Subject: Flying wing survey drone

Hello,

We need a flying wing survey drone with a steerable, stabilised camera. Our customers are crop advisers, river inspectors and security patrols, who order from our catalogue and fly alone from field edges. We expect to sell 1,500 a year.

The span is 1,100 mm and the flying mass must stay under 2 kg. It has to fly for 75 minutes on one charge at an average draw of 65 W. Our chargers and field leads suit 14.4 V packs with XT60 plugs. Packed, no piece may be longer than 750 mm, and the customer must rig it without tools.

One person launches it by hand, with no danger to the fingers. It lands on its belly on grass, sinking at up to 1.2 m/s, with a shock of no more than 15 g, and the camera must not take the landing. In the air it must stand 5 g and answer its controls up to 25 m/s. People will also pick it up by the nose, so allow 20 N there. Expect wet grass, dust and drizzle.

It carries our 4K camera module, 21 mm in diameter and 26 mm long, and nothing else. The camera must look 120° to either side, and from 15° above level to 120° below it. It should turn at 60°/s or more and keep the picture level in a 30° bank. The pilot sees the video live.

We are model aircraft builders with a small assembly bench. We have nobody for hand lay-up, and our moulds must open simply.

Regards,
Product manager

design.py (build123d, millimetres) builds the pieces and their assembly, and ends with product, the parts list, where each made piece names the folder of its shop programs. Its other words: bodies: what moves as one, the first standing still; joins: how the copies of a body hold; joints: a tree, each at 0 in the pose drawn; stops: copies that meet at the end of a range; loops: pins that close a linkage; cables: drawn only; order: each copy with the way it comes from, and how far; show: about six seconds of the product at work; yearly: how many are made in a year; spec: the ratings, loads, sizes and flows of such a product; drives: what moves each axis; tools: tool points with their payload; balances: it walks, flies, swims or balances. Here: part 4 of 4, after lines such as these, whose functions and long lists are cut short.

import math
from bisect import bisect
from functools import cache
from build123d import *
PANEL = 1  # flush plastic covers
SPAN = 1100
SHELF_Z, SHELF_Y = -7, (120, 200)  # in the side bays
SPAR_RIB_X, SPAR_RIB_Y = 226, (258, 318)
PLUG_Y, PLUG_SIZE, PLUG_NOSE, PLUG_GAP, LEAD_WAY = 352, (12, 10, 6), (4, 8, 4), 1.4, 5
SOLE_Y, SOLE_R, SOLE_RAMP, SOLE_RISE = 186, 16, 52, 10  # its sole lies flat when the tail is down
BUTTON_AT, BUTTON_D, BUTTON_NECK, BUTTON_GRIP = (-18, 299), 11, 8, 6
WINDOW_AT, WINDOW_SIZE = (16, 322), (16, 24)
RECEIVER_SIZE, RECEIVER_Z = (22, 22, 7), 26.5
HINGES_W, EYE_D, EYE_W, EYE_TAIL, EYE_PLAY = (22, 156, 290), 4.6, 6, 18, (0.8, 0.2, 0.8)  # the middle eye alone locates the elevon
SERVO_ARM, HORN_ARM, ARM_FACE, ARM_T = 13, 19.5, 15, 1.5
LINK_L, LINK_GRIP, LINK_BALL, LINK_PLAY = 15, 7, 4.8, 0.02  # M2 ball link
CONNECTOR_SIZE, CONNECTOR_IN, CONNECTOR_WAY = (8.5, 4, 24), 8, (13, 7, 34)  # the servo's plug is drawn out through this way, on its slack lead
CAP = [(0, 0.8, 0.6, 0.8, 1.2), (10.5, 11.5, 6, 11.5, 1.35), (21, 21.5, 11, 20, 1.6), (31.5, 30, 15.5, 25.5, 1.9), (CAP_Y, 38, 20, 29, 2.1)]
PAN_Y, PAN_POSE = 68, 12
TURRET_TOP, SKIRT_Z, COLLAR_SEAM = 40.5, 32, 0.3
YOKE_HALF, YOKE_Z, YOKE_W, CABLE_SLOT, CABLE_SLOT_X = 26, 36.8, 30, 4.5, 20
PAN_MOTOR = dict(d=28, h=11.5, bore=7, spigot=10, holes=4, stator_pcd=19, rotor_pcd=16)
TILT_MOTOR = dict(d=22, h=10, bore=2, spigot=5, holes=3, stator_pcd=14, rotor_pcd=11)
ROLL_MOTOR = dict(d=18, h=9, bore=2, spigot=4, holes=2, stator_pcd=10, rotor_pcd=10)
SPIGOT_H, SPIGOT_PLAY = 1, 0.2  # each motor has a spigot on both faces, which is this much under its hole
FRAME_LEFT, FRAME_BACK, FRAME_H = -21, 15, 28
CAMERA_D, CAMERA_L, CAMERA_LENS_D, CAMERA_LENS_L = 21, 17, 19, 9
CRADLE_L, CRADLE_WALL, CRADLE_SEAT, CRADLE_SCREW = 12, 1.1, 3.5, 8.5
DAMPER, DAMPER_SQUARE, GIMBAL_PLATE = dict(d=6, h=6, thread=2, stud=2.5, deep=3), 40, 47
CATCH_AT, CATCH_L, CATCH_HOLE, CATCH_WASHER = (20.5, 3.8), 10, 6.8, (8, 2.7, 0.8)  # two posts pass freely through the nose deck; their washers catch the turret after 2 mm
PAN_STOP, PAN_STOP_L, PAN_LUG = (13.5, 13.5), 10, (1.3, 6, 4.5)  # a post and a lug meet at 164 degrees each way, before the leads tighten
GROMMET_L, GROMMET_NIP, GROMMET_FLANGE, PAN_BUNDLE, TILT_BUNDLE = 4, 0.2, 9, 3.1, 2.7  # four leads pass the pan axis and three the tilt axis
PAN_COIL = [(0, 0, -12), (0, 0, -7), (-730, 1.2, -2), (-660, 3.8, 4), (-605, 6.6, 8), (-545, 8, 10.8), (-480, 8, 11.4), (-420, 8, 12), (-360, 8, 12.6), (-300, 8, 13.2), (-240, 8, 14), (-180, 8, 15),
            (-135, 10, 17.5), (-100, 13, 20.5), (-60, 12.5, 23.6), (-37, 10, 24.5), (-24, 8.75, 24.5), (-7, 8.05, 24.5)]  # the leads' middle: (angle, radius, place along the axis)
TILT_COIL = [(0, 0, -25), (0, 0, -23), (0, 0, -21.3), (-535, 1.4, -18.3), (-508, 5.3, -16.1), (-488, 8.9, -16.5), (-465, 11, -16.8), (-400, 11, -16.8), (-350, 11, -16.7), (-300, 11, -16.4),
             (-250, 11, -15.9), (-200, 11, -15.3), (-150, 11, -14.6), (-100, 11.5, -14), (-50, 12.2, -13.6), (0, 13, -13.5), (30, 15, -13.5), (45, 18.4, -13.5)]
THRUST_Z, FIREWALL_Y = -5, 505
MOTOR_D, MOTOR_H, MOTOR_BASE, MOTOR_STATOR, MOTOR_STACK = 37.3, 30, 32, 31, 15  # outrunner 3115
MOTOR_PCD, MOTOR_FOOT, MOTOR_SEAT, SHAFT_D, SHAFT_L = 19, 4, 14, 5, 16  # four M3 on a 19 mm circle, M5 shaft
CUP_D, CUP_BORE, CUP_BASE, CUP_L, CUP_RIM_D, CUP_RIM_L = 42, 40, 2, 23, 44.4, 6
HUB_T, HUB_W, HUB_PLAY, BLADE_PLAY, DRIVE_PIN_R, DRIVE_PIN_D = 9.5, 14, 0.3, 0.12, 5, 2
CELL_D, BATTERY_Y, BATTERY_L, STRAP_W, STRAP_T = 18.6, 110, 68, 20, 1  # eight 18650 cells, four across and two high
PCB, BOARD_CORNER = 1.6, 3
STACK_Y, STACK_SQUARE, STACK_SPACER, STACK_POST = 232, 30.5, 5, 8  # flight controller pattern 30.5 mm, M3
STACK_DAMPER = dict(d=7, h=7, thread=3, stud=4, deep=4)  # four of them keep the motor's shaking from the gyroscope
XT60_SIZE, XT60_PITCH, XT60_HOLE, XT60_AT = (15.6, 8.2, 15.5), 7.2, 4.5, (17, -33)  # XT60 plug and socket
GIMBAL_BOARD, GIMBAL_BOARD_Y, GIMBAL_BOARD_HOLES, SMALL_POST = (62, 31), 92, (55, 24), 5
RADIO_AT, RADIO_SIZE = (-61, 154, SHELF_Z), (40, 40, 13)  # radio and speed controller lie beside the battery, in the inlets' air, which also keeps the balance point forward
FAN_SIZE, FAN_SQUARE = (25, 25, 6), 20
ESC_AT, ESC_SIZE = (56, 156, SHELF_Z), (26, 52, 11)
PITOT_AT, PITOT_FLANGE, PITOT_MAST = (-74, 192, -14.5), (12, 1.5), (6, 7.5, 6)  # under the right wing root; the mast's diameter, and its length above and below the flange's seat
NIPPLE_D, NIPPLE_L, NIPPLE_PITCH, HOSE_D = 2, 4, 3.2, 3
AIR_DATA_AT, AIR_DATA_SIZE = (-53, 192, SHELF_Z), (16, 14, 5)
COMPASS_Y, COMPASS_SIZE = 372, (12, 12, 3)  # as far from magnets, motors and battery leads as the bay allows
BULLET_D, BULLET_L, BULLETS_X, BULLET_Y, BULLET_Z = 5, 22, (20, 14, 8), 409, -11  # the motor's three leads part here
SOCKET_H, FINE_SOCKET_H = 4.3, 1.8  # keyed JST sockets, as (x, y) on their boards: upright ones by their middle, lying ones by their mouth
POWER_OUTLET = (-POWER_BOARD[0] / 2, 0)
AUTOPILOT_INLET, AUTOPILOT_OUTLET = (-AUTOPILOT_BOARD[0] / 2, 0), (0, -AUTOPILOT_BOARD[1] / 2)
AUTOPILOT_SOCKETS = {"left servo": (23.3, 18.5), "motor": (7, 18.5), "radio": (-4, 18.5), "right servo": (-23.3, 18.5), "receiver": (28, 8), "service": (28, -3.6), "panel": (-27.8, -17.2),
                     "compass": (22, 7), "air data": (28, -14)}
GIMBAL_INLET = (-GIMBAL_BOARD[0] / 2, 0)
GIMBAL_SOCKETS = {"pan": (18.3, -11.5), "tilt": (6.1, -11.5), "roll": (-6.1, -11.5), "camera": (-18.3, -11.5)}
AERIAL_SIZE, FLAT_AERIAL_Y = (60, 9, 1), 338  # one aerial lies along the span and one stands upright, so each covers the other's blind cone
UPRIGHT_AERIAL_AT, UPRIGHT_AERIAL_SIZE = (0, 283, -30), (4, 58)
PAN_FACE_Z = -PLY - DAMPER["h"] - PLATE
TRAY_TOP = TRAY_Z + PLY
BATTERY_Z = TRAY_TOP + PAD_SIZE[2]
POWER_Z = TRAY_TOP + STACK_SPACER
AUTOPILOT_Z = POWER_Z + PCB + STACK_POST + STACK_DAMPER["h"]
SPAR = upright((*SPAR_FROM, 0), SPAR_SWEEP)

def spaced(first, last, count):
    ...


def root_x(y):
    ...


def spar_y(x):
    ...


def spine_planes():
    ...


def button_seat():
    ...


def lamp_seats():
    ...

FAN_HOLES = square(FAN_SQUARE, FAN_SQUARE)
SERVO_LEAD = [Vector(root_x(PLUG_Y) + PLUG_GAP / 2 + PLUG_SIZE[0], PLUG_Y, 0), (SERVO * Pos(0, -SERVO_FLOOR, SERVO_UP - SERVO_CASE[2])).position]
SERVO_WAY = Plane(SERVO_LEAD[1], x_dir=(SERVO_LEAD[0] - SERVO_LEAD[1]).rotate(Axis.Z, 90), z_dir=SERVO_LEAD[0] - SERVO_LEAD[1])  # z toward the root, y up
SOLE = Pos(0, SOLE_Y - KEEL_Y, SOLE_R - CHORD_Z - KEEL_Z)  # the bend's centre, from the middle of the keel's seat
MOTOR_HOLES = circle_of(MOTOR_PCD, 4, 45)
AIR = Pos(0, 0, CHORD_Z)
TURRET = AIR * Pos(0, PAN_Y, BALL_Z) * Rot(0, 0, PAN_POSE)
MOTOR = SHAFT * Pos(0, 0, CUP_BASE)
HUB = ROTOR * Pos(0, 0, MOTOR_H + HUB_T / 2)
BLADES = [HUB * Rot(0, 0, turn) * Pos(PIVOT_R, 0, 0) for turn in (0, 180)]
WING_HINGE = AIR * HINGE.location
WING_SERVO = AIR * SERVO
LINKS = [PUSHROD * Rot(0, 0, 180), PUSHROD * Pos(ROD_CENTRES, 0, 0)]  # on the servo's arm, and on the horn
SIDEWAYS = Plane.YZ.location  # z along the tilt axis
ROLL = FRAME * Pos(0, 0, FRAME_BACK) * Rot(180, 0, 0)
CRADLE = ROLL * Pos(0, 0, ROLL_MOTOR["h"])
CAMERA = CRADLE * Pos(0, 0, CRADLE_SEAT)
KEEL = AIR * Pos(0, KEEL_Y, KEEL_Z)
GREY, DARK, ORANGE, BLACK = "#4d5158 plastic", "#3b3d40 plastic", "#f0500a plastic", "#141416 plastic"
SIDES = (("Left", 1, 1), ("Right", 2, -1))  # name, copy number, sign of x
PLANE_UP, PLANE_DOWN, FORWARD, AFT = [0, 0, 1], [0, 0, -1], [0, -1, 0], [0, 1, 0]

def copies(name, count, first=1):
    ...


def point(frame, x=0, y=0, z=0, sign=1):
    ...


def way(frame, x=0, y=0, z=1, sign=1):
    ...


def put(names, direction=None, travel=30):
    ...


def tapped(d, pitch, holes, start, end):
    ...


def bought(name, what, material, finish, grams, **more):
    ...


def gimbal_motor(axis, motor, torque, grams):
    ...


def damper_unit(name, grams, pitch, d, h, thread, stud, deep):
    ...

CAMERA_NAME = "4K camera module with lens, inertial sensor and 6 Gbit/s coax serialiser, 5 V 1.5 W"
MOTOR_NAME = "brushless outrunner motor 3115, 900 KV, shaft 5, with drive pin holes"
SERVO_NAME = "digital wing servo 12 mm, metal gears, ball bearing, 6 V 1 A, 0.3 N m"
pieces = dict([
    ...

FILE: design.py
    bought("Thumb screw", "knurled thumb screw M3 x 6, with collar, head 12 x 7.5", "aluminium", "aluminium", 1.2, threads=[{"male": True, "d": 3, "pitch": 0.5, "from": [0, 0, 0], "to": [0, 0, -6]}]),
    bought("Wing socket", "3-pin wing socket, 3 A", "PA6", BLACK, 1), bought("Wing plug", "3-pin wing plug, 3 A", "PA6", BLACK, 1), bought("Servo connector", "3-pin servo plug in its latching socket, 3 A", "PA6", BLACK, 0.8),
    bought("Servo case", SERVO_NAME, "PA6-GF30", BLACK, 14), bought("Servo arm", SERVO_NAME, "aluminium", "aluminium", 1),
    bought("Link socket", "ball link M2", "PA6", BLACK, 0.3, threads=[{"male": False, "d": 2, "pitch": 0.4, "from": [-LINK_L, 0, 0], "to": [LINK_GRIP + 2 - LINK_L, 0, 0]}]),
    bought("Link ball", "ball link M2", "brass", "brass", 0.4),
    bought("Blade screw", "shoulder screw 3 x 14, M2", "alloy steel", "blackened steel", 1.1, threads=[{"male": True, "d": 2, "pitch": 0.4, "from": [0, 0, -HUB_W], "to": [0, 0, -HUB_W - 4]}]),
    bought("Motor base", MOTOR_NAME, "aluminium 7075", "black anodised", 16, threads=tapped(3, 0.5, MOTOR_HOLES, 0, MOTOR_FOOT)),
    bought("Motor windings", MOTOR_NAME, "copper on silicon steel", "copper", 47.9),
    bought("Motor bell", MOTOR_NAME, "aluminium and steel", "black anodised", 50.2, threads=[{"male": True, "d": 5, "pitch": 0.8, "from": [0, 0, MOTOR_H], "to": [0, 0, MOTOR_H + SHAFT_L]}]),
    *gimbal_motor("Pan", PAN_MOTOR, 0.03, 22), *gimbal_motor("Tilt", TILT_MOTOR, 0.02, 13), *gimbal_motor("Roll", ROLL_MOTOR, 0.015, 8),
    damper_unit("Damper", 0.5, 0.4, **DAMPER), damper_unit("Stack damper", 0.9, 0.5, **STACK_DAMPER),
    bought("Catch post", f"hexagon standoff M2 x {CATCH_L}, female-female, 4 across flats, aluminium", "aluminium", "aluminium", 0.3, threads=tapped(2, 0.4, [(0, 0)], 0, CATCH_L)),
    bought("Catch washer", "wide washer 2.7 x 8 x 0.8, DIN 9021", "steel", "zinc steel", 0.28), bought("Lead clip", "P-clip for a 2.7 mm bundle, 5 wide, nylon", "PA6", BLACK, 0.1),
    *[bought(f"{name} grommet", f"split cable grommet for a 7 mm hole, bore {bore}", "silicone", "black rubber", 0.2) for name, bore in (("Frame", PAN_BUNDLE), ("Pan", PAN_BUNDLE), ("Tilt", TILT_BUNDLE))],
    bought("Cable bush", "flanged cable bush 7 x 8, flange 12, nylon", "PA6", BLACK, 0.1),
    bought("Camera", CAMERA_NAME, "aluminium", "black anodised", 14,
           threads=[{"male": False, "d": 2, "pitch": 0.4, "from": [0, k * CAMERA_D / 2, CRADLE_SCREW - CRADLE_SEAT], "to": [0, k * (CAMERA_D / 2 - 3.5), CRADLE_SCREW - CRADLE_SEAT]} for k in (-1, 1)]),
    bought("Camera lens", CAMERA_NAME, "glass", "#2a1840 plastic", 0.5),
    bought("Lens window", "coated glass disc 24 x 1", "glass", "clear", 1.1),
    bought("Battery", "lithium-ion battery pack 4S2P 18650, 14.4 V 7 Ah, 20 A steady and 26 A for 10 s, with protection board, fuse and thermistor", "steel and PVC", "blue plastic", 410),
    bought("Battery pad", "self-adhesive grip strip 12 x 4", "firm foam rubber", "black rubber", 0.6), bought("Battery strap", "hook-and-loop strap 20 mm", "fabric", "red fabric", 3),
    bought("Power socket", "XT60 board socket", "PA6 and brass", "yellow plastic", 3.2), bought("Power plug", "XT60 plug", "PA6 and brass", "yellow plastic", 3.6),
    bought("Stack spacer", "hexagon standoff M3 x 5, female-female, 5.5 across flats, brass", "brass", "brass", 0.88, threads=tapped(3, 0.5, [(0, 0)], 0, STACK_SPACER)),
    bought("Stack post", "hexagon standoff M3 x 8, female-female, 5.5 across flats, aluminium", "aluminium", "black anodised", 0.45, threads=tapped(3, 0.5, [(0, 0)], 0, STACK_POST)),
    *[bought(name, f"hexagon standoff M2 x {length}, female-female, 4 across flats, brass", "brass", "brass", length * 0.098, threads=tapped(2, 0.4, [(0, 0)], 0, length))
      for name, length in (("Gimbal board post", SMALL_POST), ("Pan stop post", PAN_STOP_L))],
    bought("Radio", "video encoder, recorder and data radio on a heat spreader, with coax camera input and fan outlet, 12 V 6 W", "aluminium", "grey anodised", 34,
           threads=tapped(2, 0.4, FAN_HOLES, RADIO_SIZE[2], RADIO_SIZE[2] - 5)),
    bought("Radio fan", "axial fan 25 x 25 x 6, 5 V 0.4 W", "PBT-GF30", BLACK, 4),
    bought("Pitot tube", "L-shaped pitot-static tube 4 mm, with flange", "aluminium", "black anodised", 2.5),
    bought("Air data sensor", "air data sensor for differential and static pressure, 5 V 0.05 W", "FR4 and PBT", BLACK, 2.5), bought("Compass", "three-axis compass module, 5 V 0.01 W", "FR4", "green plastic", 1),
    bought("Bullet connector", "bullet connector pair 3.5 mm, 50 A, sleeved", "brass and PVC", BLACK, 1.5),
    bought("Aerial", "self-adhesive dipole aerial", "FR4", BLACK, 1.2), bought("Upright aerial", "centre-fed dipole aerial in a sleeve 4 x 58", "brass and PVC", BLACK, 1.2),
    bought("Speed controller", "brushless speed controller 40 A, 4S, with brake and input capacitor", "aluminium and FR4", "black anodised", 28),
    bought("Satellite receiver", "satellite receiver, 5 V 0.2 W", "ceramic and FR4", "#b9a58a plastic", 8),
    bought("Arming button", "sealed latching push button 8 mm", "PC", "#e4e2dc plastic", 2), bought("Status lamp", "LED 5 mm, white, with resistor, 5 V", "epoxy", "#f2f0ea plastic", 0.3),
    bought("Service port", "USB-C panel socket", "stainless steel", "#b8bbbf plastic", 1.5),
])

bodies = {
    "airframe": ["Lower body-1"],
    "propeller": ["Motor bell-1", "Hub-1", "Spinner-1", *copies("Drive pin", 2), *copies("Blade screw", 2), *copies("Blade washer", 2), *copies("Blade nut", 2)],
    "blade 1": ["Blade-1"], "blade 2": ["Blade-2"],
    "yoke": ["Pan rotor-1", "Collar-1", "Yoke-1", "Tilt stator-1", "Tilt pivot-1", "Tilt stop screw-1", *copies("Cheek", 2), *copies("Cheek screw", 4), *copies("Pan rotor screw", 4),
             *copies("Tilt stator screw", 3), *copies("Pivot screw", 2), "Pan grommet-1", "Tilt grommet-1"],
    "ball": ["Tilt rotor-1", "Tilt frame-1", "Roll stator-1", "Ball rear-1", "Ball front-1", "Bezel-1", "Lens window-1", *copies("Tilt rotor screw", 3),
             *copies("Roll stator screw", 2), *copies("Ball screw", 2), *copies("Frame screw", 2), "Lead clip-1", "Clip screw-1"],
    "camera": ["Roll rotor-1", "Camera cradle-1", "Camera-1", "Camera lens-1", *copies("Roll rotor screw", 2), *copies("Camera screw", 2)],
}
joints = [
    {"name": "propeller", "type": "hinge", "on": "airframe", "moves": "propeller", "at": point(MOTOR), "axis": AFT},  # it turns the way that tightens the spinner
    *[{"name": f"fold {k}", "type": "hinge", "on": "propeller", "moves": f"blade {k}", "at": point(place), "axis": way(place, 0, -1, 0), "range": [0, 90], "holds_by": "load"}  # spin opens it, the airflow folds it
      for k, place in enumerate(BLADES, 1)],
    {"name": "pan", "type": "hinge", "on": "airframe", "moves": "yoke", "at": point(TURRET), "axis": PLANE_UP, "range": [-150 - PAN_POSE, 150 - PAN_POSE]},
    {"name": "tilt", "type": "hinge", "on": "yoke", "moves": "ball", "at": point(TURRET), "axis": way(TURRET, 1, 0, 0), "range": [-30, 150]},
    {"name": "roll", "type": "hinge", "on": "ball", "moves": "camera", "at": point(TURRET), "axis": way(ROLL), "range": [-35, 35]},
]
drives = [
    {"joint": "propeller", "by": ["Motor windings-1", "Motor bell-1"], "rated": 0.25, "peak": 0.3, "speed": 66000},  # 10.6 mN m an ampere at 24 A and 28 A; 11,000 rpm at most
    *[{"joint": axis.lower(), "by": [f"{axis} stator-1", f"{axis} rotor-1"], "rated": torque / 2, "peak": torque, "speed": 90}  # peak at the bridge's whole 0.5 A
      for axis, torque in (("Pan", 0.03), ("Tilt", 0.02), ("Roll", 0.015))],
]
joins = [
    *[[name, "Lower body-1", "glue"] for name in ("Tray-1", "Nose deck-1", "Nose frame-1", "Main body sleeve-1", "Rear body sleeve-1", "Lock bar-1", "Root rib-1", "Root rib-3",
                                                  "Keel-1", "Upright aerial-1", "Speed controller-1", "Radio-1", "Pitot tube-1", "Air data sensor-1", *copies("Wing socket", 2), *copies("Body magnet", 8))],
    *[[name, "Rear deck-1", "glue"] for name in ("Satellite receiver-1", "Receiver window-1", "Arming button-1", "Service port-1", *copies("Status lamp", 2), *copies("Deck magnet", 4))],
    *[[name, "Hatch-1", "glue"] for name in copies("Hatch magnet", 4)], *[[a, b, "magnet"] for a, b in zip(copies("Hatch magnet", 4) + copies("Deck magnet", 4), copies("Body magnet", 8))],
    *[[name, "Tray-1", "glue"] for name in (*copies("Battery pad", 2), "Nut plate-1", "Aerial-1", "Compass-1")], ["Keel shoe-1", "Keel-1", "glue"],
    *[[knee, name, "glue"] for knee in copies("Nose knee", 2) for name in ("Nose frame-1", "Nose deck-1")], ["Nose frame-1", "Nose deck-1", "glue"],
    ["Cowl-1", "Motor cup-1", "glue"], ["Bezel-1", "Ball front-1", "glue"], ["Lens window-1", "Bezel-1", "glue"],
    *[[name, "Lock bar-1", "press"] for name in copies("Clinch nut", 2)], *[[name, "Nut plate-1", "press"] for name in copies("Bracket nut", 4)], *[[name, "Hub-1", "press"] for name in copies("Drive pin", 2)],
    ["Pan grommet-1", "Pan rotor-1", "press"], ["Tilt grommet-1", "Tilt pivot-1", "press"], ["Frame grommet-1", "Nose frame-1", "snap"],
    ["Cable bush-1", "Gimbal plate-1", "glue"], ["Battery strap-1", "Battery-1", "tie"], ["Battery strap-1", "Tray-1", "tie"],
    *[join for k in (1, 2) for join in ([f"Power socket-{k}", "Power board-1", "solder"], [f"Power plug-{k}", f"Power socket-{k}", "press"])],
]
loops, wing_groups, wings_on = [], [], []
for side, k, sign in SIDES:
    low, shell, panel, elevon = side.lower(), f"{side} wing shell-1", f"{side} wing panel-1", f"{side} elevon-1"
    eyes, inner, outer = copies("Hinge eye", 3, 3 * k - 2), f"{side} winglet inner-1", f"{side} winglet outer-1"
    outboard, inboard, hinge_axis = way(WING_HINGE, sign=sign), way(WING_HINGE, z=-1, sign=sign), [sign * v for v in way(WING_HINGE, sign=sign)]
    inlaid = [f"Root rib-{2 * k}", f"Main wing sleeve-{k}", f"Rear wing sleeve-{k}", f"Spar-{k}", f"Spar rib-{k}", f"Lock tongue-{k}", f"Wing plug-{k}"]
    front, rear, along_rod = 2 * k - 1, 2 * k, [way(link, 1, 0, 0, sign) for link in LINKS]
    stud = lambda n: [f"Link {part}-{n}" for part in ("ball", "screw", "nut")]
    bodies |= {f"{low} elevon": [elevon, f"Hinge pin-{k}", f"Horn-{k}", *stud(rear)], f"{low} servo arm": [f"Servo arm-{k}", *stud(front)],
               f"{low} pushrod": [f"Pushrod-{k}", *copies("Rod nut", 2, front), *copies("Link socket", 2, front)]}
    joints += [{"name": f"{low} servo", "type": "hinge", "on": "airframe", "moves": f"{low} servo arm", "at": point(WING_SERVO, z=ARM_FACE, sign=sign), "axis": hinge_axis, "range": [-32, 32]},
               {"name": f"{low} pushrod", "type": "hinge", "on": f"{low} servo arm", "moves": f"{low} pushrod", "at": point(LINKS[0], sign=sign), "axis": hinge_axis},  # a ball link that moves in one plane
               {"name": f"{low} elevon", "type": "hinge", "on": "airframe", "moves": f"{low} elevon", "at": point(WING_HINGE, z=HINGES_W[1], sign=sign), "axis": hinge_axis, "range": [-20, 20]}]
    loops += [{"between": [f"{low} pushrod", f"{low} elevon"], "type": "ball", "at": point(LINKS[1], sign=sign), "axis": hinge_axis}]
    drives += [{"joint": f"{low} servo", "by": [f"Servo case-{k}", f"Servo arm-{k}"], "rated": 0.1, "peak": 0.3, "speed": 500}]  # 1.5 : 1 more at the elevon
    joins += [*[[name, shell, "glue"] for name in (panel, *inlaid, *eyes, f"Tip fitting-{k}", f"Servo cover-{k}")],
              [f"Tip fitting-{k}", f"Spar-{k}", "glue"], *[[name, panel, "glue"] for name in (*inlaid[:5], f"Tip fitting-{k}", f"Servo frame-{k}", f"Rod fairing-{k}")], [f"Hinge pin-{k}", elevon, "glue"], [f"Horn-{k}", elevon, "glue"], [inner, outer, "glue"],  # solvent cement
              *[[name, f"Spar rib-{k}", "glue"] for name in (f"Spar-{k}", f"Main wing sleeve-{k}")],
              *[[name, f"Tip fitting-{k}", "press"] for name in copies("Tip insert", 2, 2 * k - 1)]]
    wing_groups += [
        {"group": f"{low} spar frame", "steps": [put(f"Spar rib-{k}"), put(f"Main wing sleeve-{k}", [-sign, 0, 0], 20), put(f"Spar-{k}", way(AIR * SPAR.location, sign=sign), 160),
                                                 put([f"Root rib-{2 * k}"], [-sign, 0, 0], 10), put(f"Rear wing sleeve-{k}", [sign, 0, 0], 10)]},
        {"group": f"{low} tip", "steps": [put(f"Tip fitting-{k}"), put(copies("Tip insert", 2, 2 * k - 1), [sign, 0, 0], 10)]},
        {"group": f"{low} rod", "steps": [put(f"Pushrod-{k}"), *[step for n, end in zip((front, rear), along_rod) for step in (
            put(f"Rod nut-{n}", end, 15), put([f"Link socket-{n}", f"Link ball-{n}"], end, 15))]]},
        {"group": f"{low} winglet", "steps": [put(inner), put(outer, [sign, 0, 0])]},
        {"group": f"{low} wing", "steps": [
            put(shell), put(f"@{low} spar frame", PLANE_DOWN, 40), put([f"Lock tongue-{k}", f"Wing plug-{k}"], [-sign, 0, 0], 60), put(eyes, PLANE_DOWN), put(f"@{low} tip", PLANE_DOWN),
            put(panel, PLANE_DOWN, 40), put(f"Hinge pin-{k}", outboard, 340), put(elevon, PLANE_UP), put(f"Horn-{k}", PLANE_DOWN),
            {"put": [f"Servo connector-{k}"], "path": [[(CONNECTOR_IN + CONNECTOR_SIZE[2] - 0.5) * v for v in way(SERVO_WAY.location, z=-1, sign=sign)], [0, 0, 30]]}, put(f"Servo frame-{k}", PLANE_UP),
            put([f"Servo case-{k}", f"Servo arm-{k}"], PLANE_UP, 40), put(f"Servo strap-{k}", PLANE_UP), put(copies("Servo screw", 2, 2 * k - 1), PLANE_UP),
            put(f"@{low} rod", PLANE_DOWN), put(copies("Link screw", 2, front), outboard, 15), {"put": copies("Link nut", 2, front), "path": [[4 * v for v in inboard], [0, 0, -20]]},
            put(f"Servo cover-{k}", PLANE_UP), put(f"Rod fairing-{k}", PLANE_DOWN),
            put(f"@{low} winglet", [sign, 0, 0]), put(copies("Winglet screw", 2, 2 * k - 1), [sign, 0, 0], 20)]},
    ]
    wings_on += [put(f"@{low} wing", [sign, 0, 0], 180), put(f"Thumb screw-{k}", PLANE_UP)]

lens_way, back_way, motor_side, pivot_side = way(ROLL), way(ROLL, z=-1), way(TURRET, 1, 0, 0), way(TURRET, -1, 0, 0)
order = [
    {"group": "drive", "steps": [put("Motor cup-1"), put("Cowl-1", FORWARD), put(["Motor base-1", "Motor windings-1", "Motor bell-1"], AFT), put("Motor bracket-1", FORWARD),
                                 put(copies("Motor washer", 4), FORWARD, 15), put(copies("Motor screw", 4), FORWARD, 15)]},
    {"group": "nut plate", "steps": [put("Nut plate-1"), put(copies("Bracket nut", 4), PLANE_DOWN)]},
    {"group": "keel", "steps": [put("Keel-1"), put("Keel shoe-1", PLANE_DOWN)]},
    {"group": "radio", "steps": [put("Radio-1"), put("Radio fan-1", PLANE_UP), put(copies("Fan screw", 2), PLANE_UP)]},
    {"group": "nose frame", "steps": [put("Nose frame-1"), put(copies("Nose knee", 2), AFT)]},
    {"group": "power board", "steps": [put("Power board-1"), put(copies("Power socket", 2), PLANE_UP)]},
    {"group": "tray", "steps": [put("Tray-1"), put(copies("Stack spacer", 4), PLANE_UP), put(copies("Stack screw", 4), PLANE_DOWN), put("@nut plate", PLANE_DOWN), put("@power board", PLANE_UP),
                                put(copies("Stack post", 4), PLANE_UP), put([*copies("Stack damper", 4), *copies("Battery pad", 2), "Aerial-1", "Compass-1"], PLANE_UP)]},
    {"group": "lock bar", "steps": [put("Lock bar-1"), put(copies("Clinch nut", 2), PLANE_DOWN)]},
    {"group": "nose deck", "steps": [put("Nose deck-1"), put(copies("Gimbal board post", 4), PLANE_UP), put(copies("Post screw", 4), PLANE_DOWN)]},
    {"group": "rear deck", "steps": [put("Rear deck-1"), put(["Satellite receiver-1", *copies("Status lamp", 2), *copies("Deck magnet", 4)], PLANE_DOWN, 50), put(["Receiver window-1", "Arming button-1", "Service port-1"], PLANE_UP)]},
    {"group": "hatch", "steps": [put("Hatch-1"), put(copies("Hatch magnet", 4), PLANE_DOWN)]},
    {"group": "nose", "steps": [put("Nose ring-1"), put("Nose cap-1", FORWARD), put(copies("Cap screw", 2), AFT)]},
    {"group": "camera", "steps": [put(["Roll stator-1", "Roll rotor-1"]), put("Camera cradle-1", lens_way), put(copies("Roll rotor screw", 2), lens_way), put(["Camera-1", "Camera lens-1"], lens_way),
                                  put("Camera screw-1", way(CRADLE, 0, -1, 0)), put("Camera screw-2", way(CRADLE, 0, 1, 0))]},
    {"group": "ball front", "steps": [put("Ball front-1"), put("Bezel-1", back_way, 40), put("Lens window-1", back_way, 40)]},
    {"group": "ball", "steps": [put("Tilt frame-1"), put(["Tilt stator-1", "Tilt rotor-1"], motor_side), put(copies("Tilt rotor screw", 3), pivot_side, 50),
                                put("Lead clip-1", PLANE_UP), put("Clip screw-1", lens_way, 50), put("@camera", lens_way, 50), put(copies("Roll stator screw", 2), back_way), put("Ball rear-1", back_way, 40),
                                put(copies("Frame screw", 2), back_way), put("@ball front", lens_way, 40), put(copies("Ball screw", 2), back_way, 40)]},
    {"group": "gimbal plate", "steps": [put("Gimbal plate-1"), put("Pan stop post-1", PLANE_DOWN), put(["Pan stop screw-1", "Cable bush-1", *copies("Catch post", 2)], PLANE_UP),
                                        put(copies("Catch post screw", 2), PLANE_DOWN)]},
    {"group": "gimbal", "steps": [put("Yoke-1"), put("Collar-1", PLANE_UP), put(["Pan stator-1", "Pan rotor-1"], PLANE_UP), put(copies("Pan rotor screw", 4), PLANE_DOWN, 60), put("@gimbal plate", PLANE_UP),
                                  put(copies("Pan stator screw", 4), PLANE_UP), put(copies("Damper", 4), PLANE_UP), {"put": ["@ball"], "path": [[1.2 * SPIGOT_H * v for v in pivot_side], [0, 0, -70]]},
                                  put(copies("Tilt stator screw", 3), motor_side), put("Tilt pivot-1", pivot_side), put(["Tilt stop screw-1", *copies("Pivot screw", 2)], pivot_side),
                                  put("Tilt grommet-1", pivot_side), put("Pan grommet-1", PLANE_UP),
                                  put("Cheek-1", motor_side), put("Cheek-2", pivot_side), put(copies("Cheek screw", 2), motor_side), put(copies("Cheek screw", 2, 3), pivot_side)]},

    {"group": "propeller", "steps": [put("Hub-1"), put(copies("Drive pin", 2), FORWARD), put(copies("Blade", 2), AFT), *[step for k, place in enumerate(BLADES, 1) for step in (
        put(f"Blade screw-{k}", way(place, 0, -1, 0)), put(f"Blade washer-{k}", way(place, 0, 1, 0)), put(f"Blade nut-{k}", way(place, 0, 1, 0)))]]},
    *wing_groups,
    put("Lower body-1"), put([*copies("Body magnet", 8), "Speed controller-1", "Air data sensor-1"], PLANE_UP), put("@tray", PLANE_UP, 70),
    put("@keel", PLANE_DOWN), put(["Skid-1", "Pitot tube-1"], PLANE_DOWN), put(["Upright aerial-1", *copies("Skid screw", 2)], PLANE_UP, 50),
    put("@drive", AFT, 60), put(copies("Bracket washer", 4), PLANE_UP), put(copies("Bracket screw", 4), PLANE_UP),
    put(["Root rib-1", "Root rib-3"], PLANE_UP), put(["Main body sleeve-1", "Rear body sleeve-1"], [1, 0, 0], 170), put("Wing socket-1", [1, 0, 0]), put("Wing socket-2", [-1, 0, 0]),
    put("@lock bar", PLANE_UP), put("Autopilot board-1", PLANE_UP), put(copies("Autopilot screw", 4), PLANE_UP), put("@radio", PLANE_UP),
    put(copies("Bullet connector", 3), PLANE_UP), put("@rear deck", PLANE_UP, 60),
    put("@nose deck", PLANE_UP), put("@gimbal", PLANE_DOWN, 60), put(copies("Damper screw", 4), PLANE_UP), put("@nose frame", PLANE_UP),
    put("@nose", FORWARD, 50), put(copies("Ring screw", 4), AFT, 15), put("Frame grommet-1", AFT, 10), put(copies("Catch washer", 2), PLANE_UP), put(copies("Catch screw", 2), PLANE_UP),
    put("Gimbal board-1", PLANE_UP), put(copies("Gimbal board screw", 4), PLANE_UP),
    put(["Main joiner-1", "Rear joiner-1"], [1, 0, 0], 330), *wings_on, put("@propeller", AFT), put("Spinner-1", AFT),
    # The open strap is laid in its channel before the tray goes in, and is only closed here
    put("Battery-1", PLANE_UP, 60), {"put": ["Battery strap-1"], "in_place": "tied"}, put(copies("Power plug", 2), PLANE_UP), put("@hatch", PLANE_UP, 60),
]


def run(corners, d, frame=AIR, body="airframe", sign=1):
    """Points and directions of a lead that follows the corners in a frame, in bends of a little over three diameters."""
    spots = [Vector(c) for c in corners]
    ways = [(b - a).normalized() for a, b in zip(spots, spots[1:])]
    marks = [(spots[0], ways[0])]
    for corner, before, after in zip(spots[1:], ways, ways[1:]):
        short = 3.2 * d * math.tan(math.radians(before.get_angle(after)) / 2)
        marks += [(corner - before * short, before), (corner + after * short, after)]
    marks.append((spots[-1], ways[-1]))
    return [[body, point(frame, *p, sign), way(frame, *v, sign)] for k, (p, v) in enumerate(marks) if k == 0 or (p - marks[k - 1][0]).length > 0.3]


def lead(d, colour, corners, sign=1):
    return {"d": d, "finish": f"{colour} rubber", "through": run(corners, d, sign=sign)}


def from_autopilot(socket, z, dx=0, dy=0):
    x, y = AUTOPILOT_SOCKETS[socket]
    return [(x + dx, STACK_Y + y + dy, height) for height in (AUTOPILOT_Z + PCB + SOCKET_H, z)]


def to_gimbal_board(socket, z):
    x, y = GIMBAL_SOCKETS[socket]
    return [(x, GIMBAL_BOARD_Y + y, height) for height in (z, SMALL_POST + PCB + FINE_SOCKET_H)]


def coil(rows, frame, body, spot, twist=0):
    """Points and directions of one lead in a coil; it starts at that spot of the bundle, whose lay turns by the twist."""
    middle, across, marks = Edge.make_spline([Vector(r, 0, z).rotate(Axis.Z, angle) for angle, r, z in rows]), Vector(1, 0, 0), []
    for share in spaced(0, 1, 31):
        along = middle % share
        across = (across - along * across.dot(along)).normalized()
        aside = Plane(middle @ share, x_dir=across, z_dir=along).from_local_coords(Vector(spot).rotate(Axis.Z, twist * share))
        marks.append([body, point(frame, *aside), way(frame, *along)])
    return marks


def end_of(marks, frame):
    return Plane(frame).to_local_coords(Vector(marks[-1][1]))


def backward(marks):
    return [[body, spot, [-v for v in heading]] for body, spot, heading in reversed(marks)]


def down_the_shaft(name, d, onward):
    """From the lead's plug through the frame's grommet and the pan coil into the pan shaft. onward: its corners behind the grommet."""
    turns = coil(PAN_COIL, AIR * Pos(0, PAN_Y, 0), "airframe", Vector(SHAFT_SPOTS[name]).rotate(Axis.Z, PAN_POSE), PAN_LAY)
    held = end_of(turns, AIR)
    return backward([*turns, *run([held, held + (0, onward[0], 0), *onward[1:]], d)[1:]])


def into_the_ball(name, d, onward, body):
    """From the pan shaft round the yoke, through the pivot's grommet, the tilt coil and the clip. onward: its corners behind the clip, the last of them on that body."""
    x, y = SHAFT_SPOTS[name]
    turns = coil(TILT_COIL, TURRET * SIDEWAYS, "ball", (y, x + LEG_SPOT))
    round_the_yoke = [(x, y, TURRET_TOP + 6), (x, y, SLOT_LEAD_Z - x), (LEG_LEAD_X + x, y, SLOT_LEAD_Z - x), (LEG_LEAD_X + x, y, x + LEG_SPOT), (-YOKE_HALF, y, x + LEG_SPOT)]
    held = end_of(turns, TURRET)
    rest = run([held, held + (0, 0, onward[0]), *onward[1:]], d, TURRET, "ball")[1:]
    return [*run(round_the_yoke, d, TURRET, "yoke")[:-1], *turns, *rest[:2], *([body, *mark[1:]] for mark in rest[2:])]


def gimbal_lead(name, d, colour, to_plug, *to_end):
    x, y = SHAFT_SPOTS[name]
    to_tilt_motor = [(x, y, TURRET_TOP + 6), (x, y, SLOT_LEAD_Z + 0.5), (CABLE_SLOT_X - 6, y, SLOT_LEAD_Z + 0.5), (YOKE_HALF - 1.2, y, SKIRT_Z - 1), (YOKE_HALF - 1.2, y, TILT_MOTOR["d"] / 2)]
    beyond = into_the_ball(name, d, *to_end) if to_end else run(to_tilt_motor, d, TURRET, "yoke")
    return {"d": d, "finish": f"{colour} rubber", "through": [*down_the_shaft(name, d, to_plug), *beyond]}


def along_servo_way(*corners):
    """From (across, toward the root) in the servo's way."""
    return [SERVO_WAY.from_local_coords((x, 0, z)) for x, z in corners]


SHAFT_SPOTS = {"tilt": (0.95, 0), "roll": (-0.2, 0.65), "camera": (-0.2, -0.6), "video": (-1.1, 0)}  # where each lead lies in the pan shaft
SLOT_LEAD_Z, LEG_LEAD_X, LEG_SPOT, PAN_LAY = YOKE_Z + 0.5, -YOKE_HALF - 6, 0.4, 135
PLUG_TOP, PLUGS_Y = POWER_Z + PCB + XT60_SIZE[2] + 8, STACK_Y + XT60_AT[1]
POWER_LEAD_Z, AUTOPILOT_LEAD_Z, GIMBAL_LEAD_Z = (z + PCB + SOCKET_H / 2 for z in (POWER_Z, AUTOPILOT_Z, SMALL_POST))
ESC_BACK, ESC_MID, ESC_TOP = ESC_AT[1] + ESC_SIZE[1] / 2, ESC_AT[2] + ESC_SIZE[2] / 2, ESC_AT[2] + ESC_SIZE[2]
SERVO_CORES, SOCKET_BACK = ((-1.25, "orange"), (0, "red"), (1.25, "brown")), root_x(PLUG_Y) - PLUG_GAP / 2 - PLUG_SIZE[0]
PORT_FOOT = (spine_planes()[1].location * Pos(0, 0, -PANEL)).position - (0, 0, 8)
AERIAL_FEED = Vector(UPRIGHT_AERIAL_AT) + (-UPRIGHT_AERIAL_SIZE[0] / 2, 0, UPRIGHT_AERIAL_SIZE[1] / 2)
RADIO_FRONT, RADIO_BACK, RADIO_TOP = RADIO_AT[1] - RADIO_SIZE[1] / 2, RADIO_AT[1] + RADIO_SIZE[1] / 2, SHELF_Z + RADIO_SIZE[2]
SERVO_SLACK = along_servo_way((0, CONNECTOR_IN + CONNECTOR_SIZE[2]), (0, 36), (24, 36), (24, 43.2), (-24, 43.2), (-24, 50.4), (0, 50.4))  # in the hollow beside the servo

# Rails. 14.4 V, 22 A for a few seconds after the throw and 20 A at most from then on: battery, through its own fuse and protection board, XT60 plug and shunt, to the speed controller and
#   the three converters of the power board. Behind the payload's 4 A fuse, 12 V 3 A on two contacts (2.2 A at most): radio with its fan, and gimbal board.
#   Behind the flight controls' own 4 A fuse, 6 V 2 A: the two servos; and 5 V 1 A: autopilot (3.3 V made there), satellite receiver, air data sensor, compass, lamps.
#   On the gimbal board, 5 V 0.3 A for the camera and 3.3 V for controller and encoders.
# Propeller motor, 28 A peak for 15 N of thrust: speed controller, by three 16 AWG phases. Its throttle and brake come from the autopilot, which limits the throttle by the shunt's
#   reading, through a gate that opens only while the arming button is in, and only if it was pressed after the battery was plugged in.
#   Launch: once armed, the autopilot holds the throttle at zero and the blades stay folded. It starts the motor 0.2 s after its accelerometer has felt the throw end, 1.8 m from the hand.
# Servos, 1 A each, with their potentiometers: autopilot, by three cores through the wing plugs and the servo connectors.
# Pan, tilt and roll motors, 0.5 A each, with their encoders: one three-phase bridge each on the gimbal board, by six twisted 32 AWG cores.
# Camera with its inertial sensor: gimbal board, by four 32 AWG cores; its video goes straight to the radio, on a 0.81 mm micro-coax.
#   These leads are ready-made; their JST SUR and MHF plugs, 6.5 across at most, pass the 7 mm bores of pan shaft and tilt pivot one after another, before the split grommets go in.
#   They take each axis's turning in a loose coil that winds and unwinds like a clock's spring, and strains them by less than 1%: two turns between the grommets of nose frame and
#   pan shaft, and one and a half between the pivot's grommet and the clip in the ball. No plug is pulled or twisted. Each coil is drawn at rest, on one body
# Satellite receiver, air data sensor, compass, arming button with lamps, service port and radio: a socket each on the autopilot, of its own size where the circuit differs.
#   Pulling the battery's plug cuts everything.
cables = [
    *[lead(3.2, colour, [(x, BATTERY_Y + BATTERY_L - 6, BATTERY_Z + 2 * CELL_D - 1.5), (x, BATTERY_Y + BATTERY_L - 6, 31), (x, PLUGS_Y, 31), (x, PLUGS_Y, PLUG_TOP)])
      for colour, x in (("black", -XT60_AT[0] - XT60_PITCH / 2), ("red", -XT60_AT[0] + XT60_PITCH / 2))],
    *[lead(3.2, colour, [(x, PLUGS_Y, PLUG_TOP), (x, PLUGS_Y, high), (wide, PLUGS_Y, high), (end, PLUGS_Y, ESC_MID), (end, ESC_BACK, ESC_MID)])
      for colour, x, high, wide, end in (("black", XT60_AT[0] + XT60_PITCH / 2, 21.5, 41, 46), ("red", XT60_AT[0] - XT60_PITCH / 2, 25.5, 44.5, 51))],
    *[cable for x, colour, up in zip(BULLETS_X, ("red", "yellow", "black"), (2.3, 0, -2.3)) for cable in (
        lead(2.2, colour, [(60 + 1.3 * up, ESC_BACK, ESC_MID), (60 + 1.3 * up, ESC_BACK + 12, ESC_MID), (46 + up, 226, up - 12.5), (35, 250, up - 12.5), (35, 352, up - 12.5), (x, 398, BULLET_Z), (x, BULLET_Y, BULLET_Z)]),
        lead(2.2, colour, [(x, BULLET_Y + BULLET_L, BULLET_Z), (x, BULLET_Y + BULLET_L + 6, BULLET_Z), (15, 456, THRUST_Z + up), (15, FIREWALL_Y + CUP_BASE + MOTOR_FOOT + 0.4, THRUST_Z + up)]))],
    *[lead(1.8, colour, [(x, STACK_Y + k * 4, z) for x, z in ((POWER_OUTLET[0], POWER_LEAD_Z), (-44, POWER_LEAD_Z), (-44, AUTOPILOT_LEAD_Z), (AUTOPILOT_INLET[0], AUTOPILOT_LEAD_Z))])
      for k, colour in ((1, "red"), (0, "grey"), (-1, "black"))],
    *[lead(1.5, colour, [(s, STACK_Y + AUTOPILOT_OUTLET[1], AUTOPILOT_LEAD_Z), (s, 187 - s, AUTOPILOT_LEAD_Z), (s - 42, 187 - s, AUTOPILOT_LEAD_Z), (s - 42, GIMBAL_BOARD_Y + s, GIMBAL_LEAD_Z),
                         (GIMBAL_INLET[0], GIMBAL_BOARD_Y + s, GIMBAL_LEAD_Z)]) for s, colour in ((-1.7, "red"), (0, "black"), (1.7, "grey"))],
    lead(2, "grey", [*from_autopilot("radio", 16), (-30, 224, 16), (-56, RADIO_BACK + 8, 15), (-56, RADIO_BACK + 8, 0), (-56, RADIO_BACK, 0)]),
    *[lead(0.9, colour, [(RADIO_AT[0] - out, RADIO_AT[1] + s, z) for out, z in ((FAN_SIZE[0] / 2, RADIO_TOP + 4), (18, RADIO_TOP + 4), (18, RADIO_TOP))]) for s, colour in ((-0.6, "red"), (0.6, "black"))],
    lead(1.4, "white", [*from_autopilot("air data", 13.4), (20, 208, 13), (-36, 208, 11), (AIR_DATA_AT[0], 208, -6), (AIR_DATA_AT[0], AIR_DATA_AT[1] + AIR_DATA_SIZE[1] / 2, -6)]),
    lead(1.4, "white", [*from_autopilot("compass", 19), (12, 262, 19), (6, 312, 11), (0, 352, TRAY_TOP + 1.5), (0, COMPASS_Y - COMPASS_SIZE[1] / 2, TRAY_TOP + 1.5)]),
    *[lead(HOSE_D, "white", [(x, PITOT_AT[1] + k * NIPPLE_PITCH / 2, z) for x, z in ((PITOT_AT[0], PITOT_AT[2] + PITOT_MAST[1] + NIPPLE_L), (PITOT_AT[0], 10.5), (AIR_DATA_AT[0], 10.5),
                                                                                      (AIR_DATA_AT[0], SHELF_Z + AIR_DATA_SIZE[2] + NIPPLE_L))]) for k in (-1, 1)],  # silicone hoses for ram and static pressure
    lead(1.8, "white", [*from_autopilot("motor", 16), (6, 222, 16), (62, 218, 12), (62, ESC_BACK - 2, 10), (62, ESC_BACK - 2, ESC_TOP)]),
    lead(2.2, "grey", [*from_autopilot("receiver", RECEIVER_Z - 3.5), (20, 290, RECEIVER_Z - 3.5), (20, WINDOW_AT[1] - RECEIVER_SIZE[1] / 2, RECEIVER_Z - 3.5)]),
    lead(2, "black", [*from_autopilot("service", 19), (31, 246, 19), (31, 310, 16), (PORT_FOOT.X, 360, 7), (PORT_FOOT.X, PORT_FOOT.Y, 7), PORT_FOOT]),
    *[lead(0.9, colour, [*from_autopilot("panel", 19, s, 2), (BUTTON_AT[0] + s, 280, 16), (BUTTON_AT[0] + s, BUTTON_AT[1], 16), button_seat() + (s, 0, -16)]) for s, colour in ((-0.6, "red"), (0.6, "white"))],
    *[lead(0.9, colour, [*from_autopilot("panel", z, s, pin), (x + s, 310 - s, 19), (seat.X + s, seat.Y - back - s, 19), (seat.X + s, seat.Y, 19), seat + (s, 0, -1)])
      for seat, pin, z, x, back in zip(lamp_seats(), (-2, 0), (24, 21.5), (-28.5, -25.5), (8, 14)) for s, colour in ((-0.6, "red"), (0.6, "yellow"))],
    *[cable for _, _, sign in SIDES for s, colour in SERVO_CORES for cable in (
        lead(1.1, colour, [*from_autopilot("left servo", 15.5, s), (24 + s, 312 - s / 2, 11), (44 + s, 334 - s / 2, 0), (44 + s, PLUG_Y - s, 0), (SOCKET_BACK, PLUG_Y - s, 0)], sign),
        *(lead(1.1, colour, [spot + (0, 0, s) for spot in spots], sign) for spots in (along_servo_way((0, 0), (0, CONNECTOR_IN)), [*SERVO_SLACK, SERVO_LEAD[0]])))],
    lead(1.13, "black", [AERIAL_FEED, AERIAL_FEED - (10, 0, 0), (-33, 272, -14), (-33, 200, -14), (-33, 184, -5), (-46, 184, -5), (-46, RADIO_BACK, -5)]),
    lead(1.13, "black", [(-26, FLAT_AERIAL_Y - AERIAL_SIZE[1] / 2, TRAY_TOP + 1), (-26, 322, TRAY_TOP + 1), (-35, 300, -16), (-35, 200, -16), (-35, 180, -3), (-50, 180, -3), (-50, RADIO_BACK, -3)]),
    lead(1.3, "black", [*to_gimbal_board("pan", 16)[::-1], (12, PAN_Y + 2.5, 16), (11.5, PAN_Y + 2.5, -3.2), (0, PAN_Y + 21, -3.2), (0, PAN_Y + 21, PAN_FACE_Z - 1.5),
                        (0, PAN_Y + PAN_MOTOR["d"] / 2, PAN_FACE_Z - 1.5)]),
    gimbal_lead("tilt", 1.3, "black", [6, *to_gimbal_board("tilt", 22)]),
    gimbal_lead("roll", 1.3, "black", [8, *to_gimbal_board("roll", 21)], [6.5, (-3, FRAME_BACK - 1.5, 19.5), (-3, FRAME_BACK - 1.5, ROLL_MOTOR["d"] / 2 - 0.5)], "ball"),
    gimbal_lead("camera", 1.1, "blue", [7, *to_gimbal_board("camera", 24)], [6.5, (-13, -4, 20), (0, -11, 20), (0, -11, CAMERA_D / 2)], "camera"),
    gimbal_lead("video", 0.81, "grey", [4, (-25, 74, 18), (-46.5, 108, 13), (-46.5, 126, 2.5), (-46.5, RADIO_FRONT, 2.5)], [4.5, (-11, -2, 18), (0, -8, 18), (0, -8, CAMERA_D / 2)], "camera"),
]

product = {
    "name": "Flying wing survey drone",
    "yearly": 1500,
    "balances": True,  # it flies
    "pieces": pieces,
    "bodies": bodies,
    "joins": joins,
    "joints": joints,
    "stops": [{"joint": f"fold {k}", "at": end, "between": [f"Blade-{k}", "Hub-1"]} for k in (1, 2) for end in (0, 90)],
    "loops": loops,
    "drives": drives,
    "tools": [{"on": "Camera-1", "at": point(CAMERA, z=CAMERA_L + CAMERA_LENS_L), "payload_kg": 0}],  # it carries nothing but its own camera
    "cables": cables,
    "order": order,
    "show": [
        {"move": {"left servo": 30, "right servo": 30, "tilt": 40}, "seconds": 0.8},
        {"move": {"propeller": 1080, "left servo": -30, "right servo": -30, "pan": 70}, "seconds": 1.2, "steady": True},
        {"move": {"propeller": 2520, "left servo": 30, "right servo": -30, "pan": -90, "tilt": 60, "roll": 30}, "seconds": 1.6, "steady": True},
        {"move": {"propeller": 3600, "left servo": -30, "right servo": 30, "pan": -12, "tilt": 90, "roll": -30}, "seconds": 1.2, "steady": True},
        {"move": {"propeller": 3960, "left servo": 0, "right servo": 0, "tilt": 150, "roll": 0, "fold 1": 90, "fold 2": 90}, "seconds": 1.2},
    ],
    "spec": {"grams": 1600, "size": [SPAN, None, None], "volts": 14.4, "watts": 65, "run_hours": 1.25,
             "loads": [*[{"on": f"Spar-{k}", "newtons": 40, "way": PLANE_UP, "at": point(AIR, SPAR_RIB_X, spar_y(SPAR_RIB_X), 0, sign)} for _, k, sign in SIDES],  # lift at 5 g
                       {"on": "Keel shoe-1", "newtons": 250, "way": PLANE_UP, "at": point(KEEL * SOLE, z=-SOLE_R)},  # landing at 15 g
                       {"on": "Nose cap-1", "newtons": 20, "way": PLANE_UP, "at": point(AIR, 0, CAP[1][0], -CAP[1][3])},  # lifted by its nose
                       {"on": "Hub-1", "newtons": 16, "way": FORWARD, "at": point(HUB)}],  # full thrust
             "work": [{"drive": f"{side.lower()} servo", "by": "motor", "out": f"{side.lower()} elevon", "travel": 40, "newtons": 85, "rated": 100} for side, _, _ in SIDES]},  # air load at 25 m/s
}
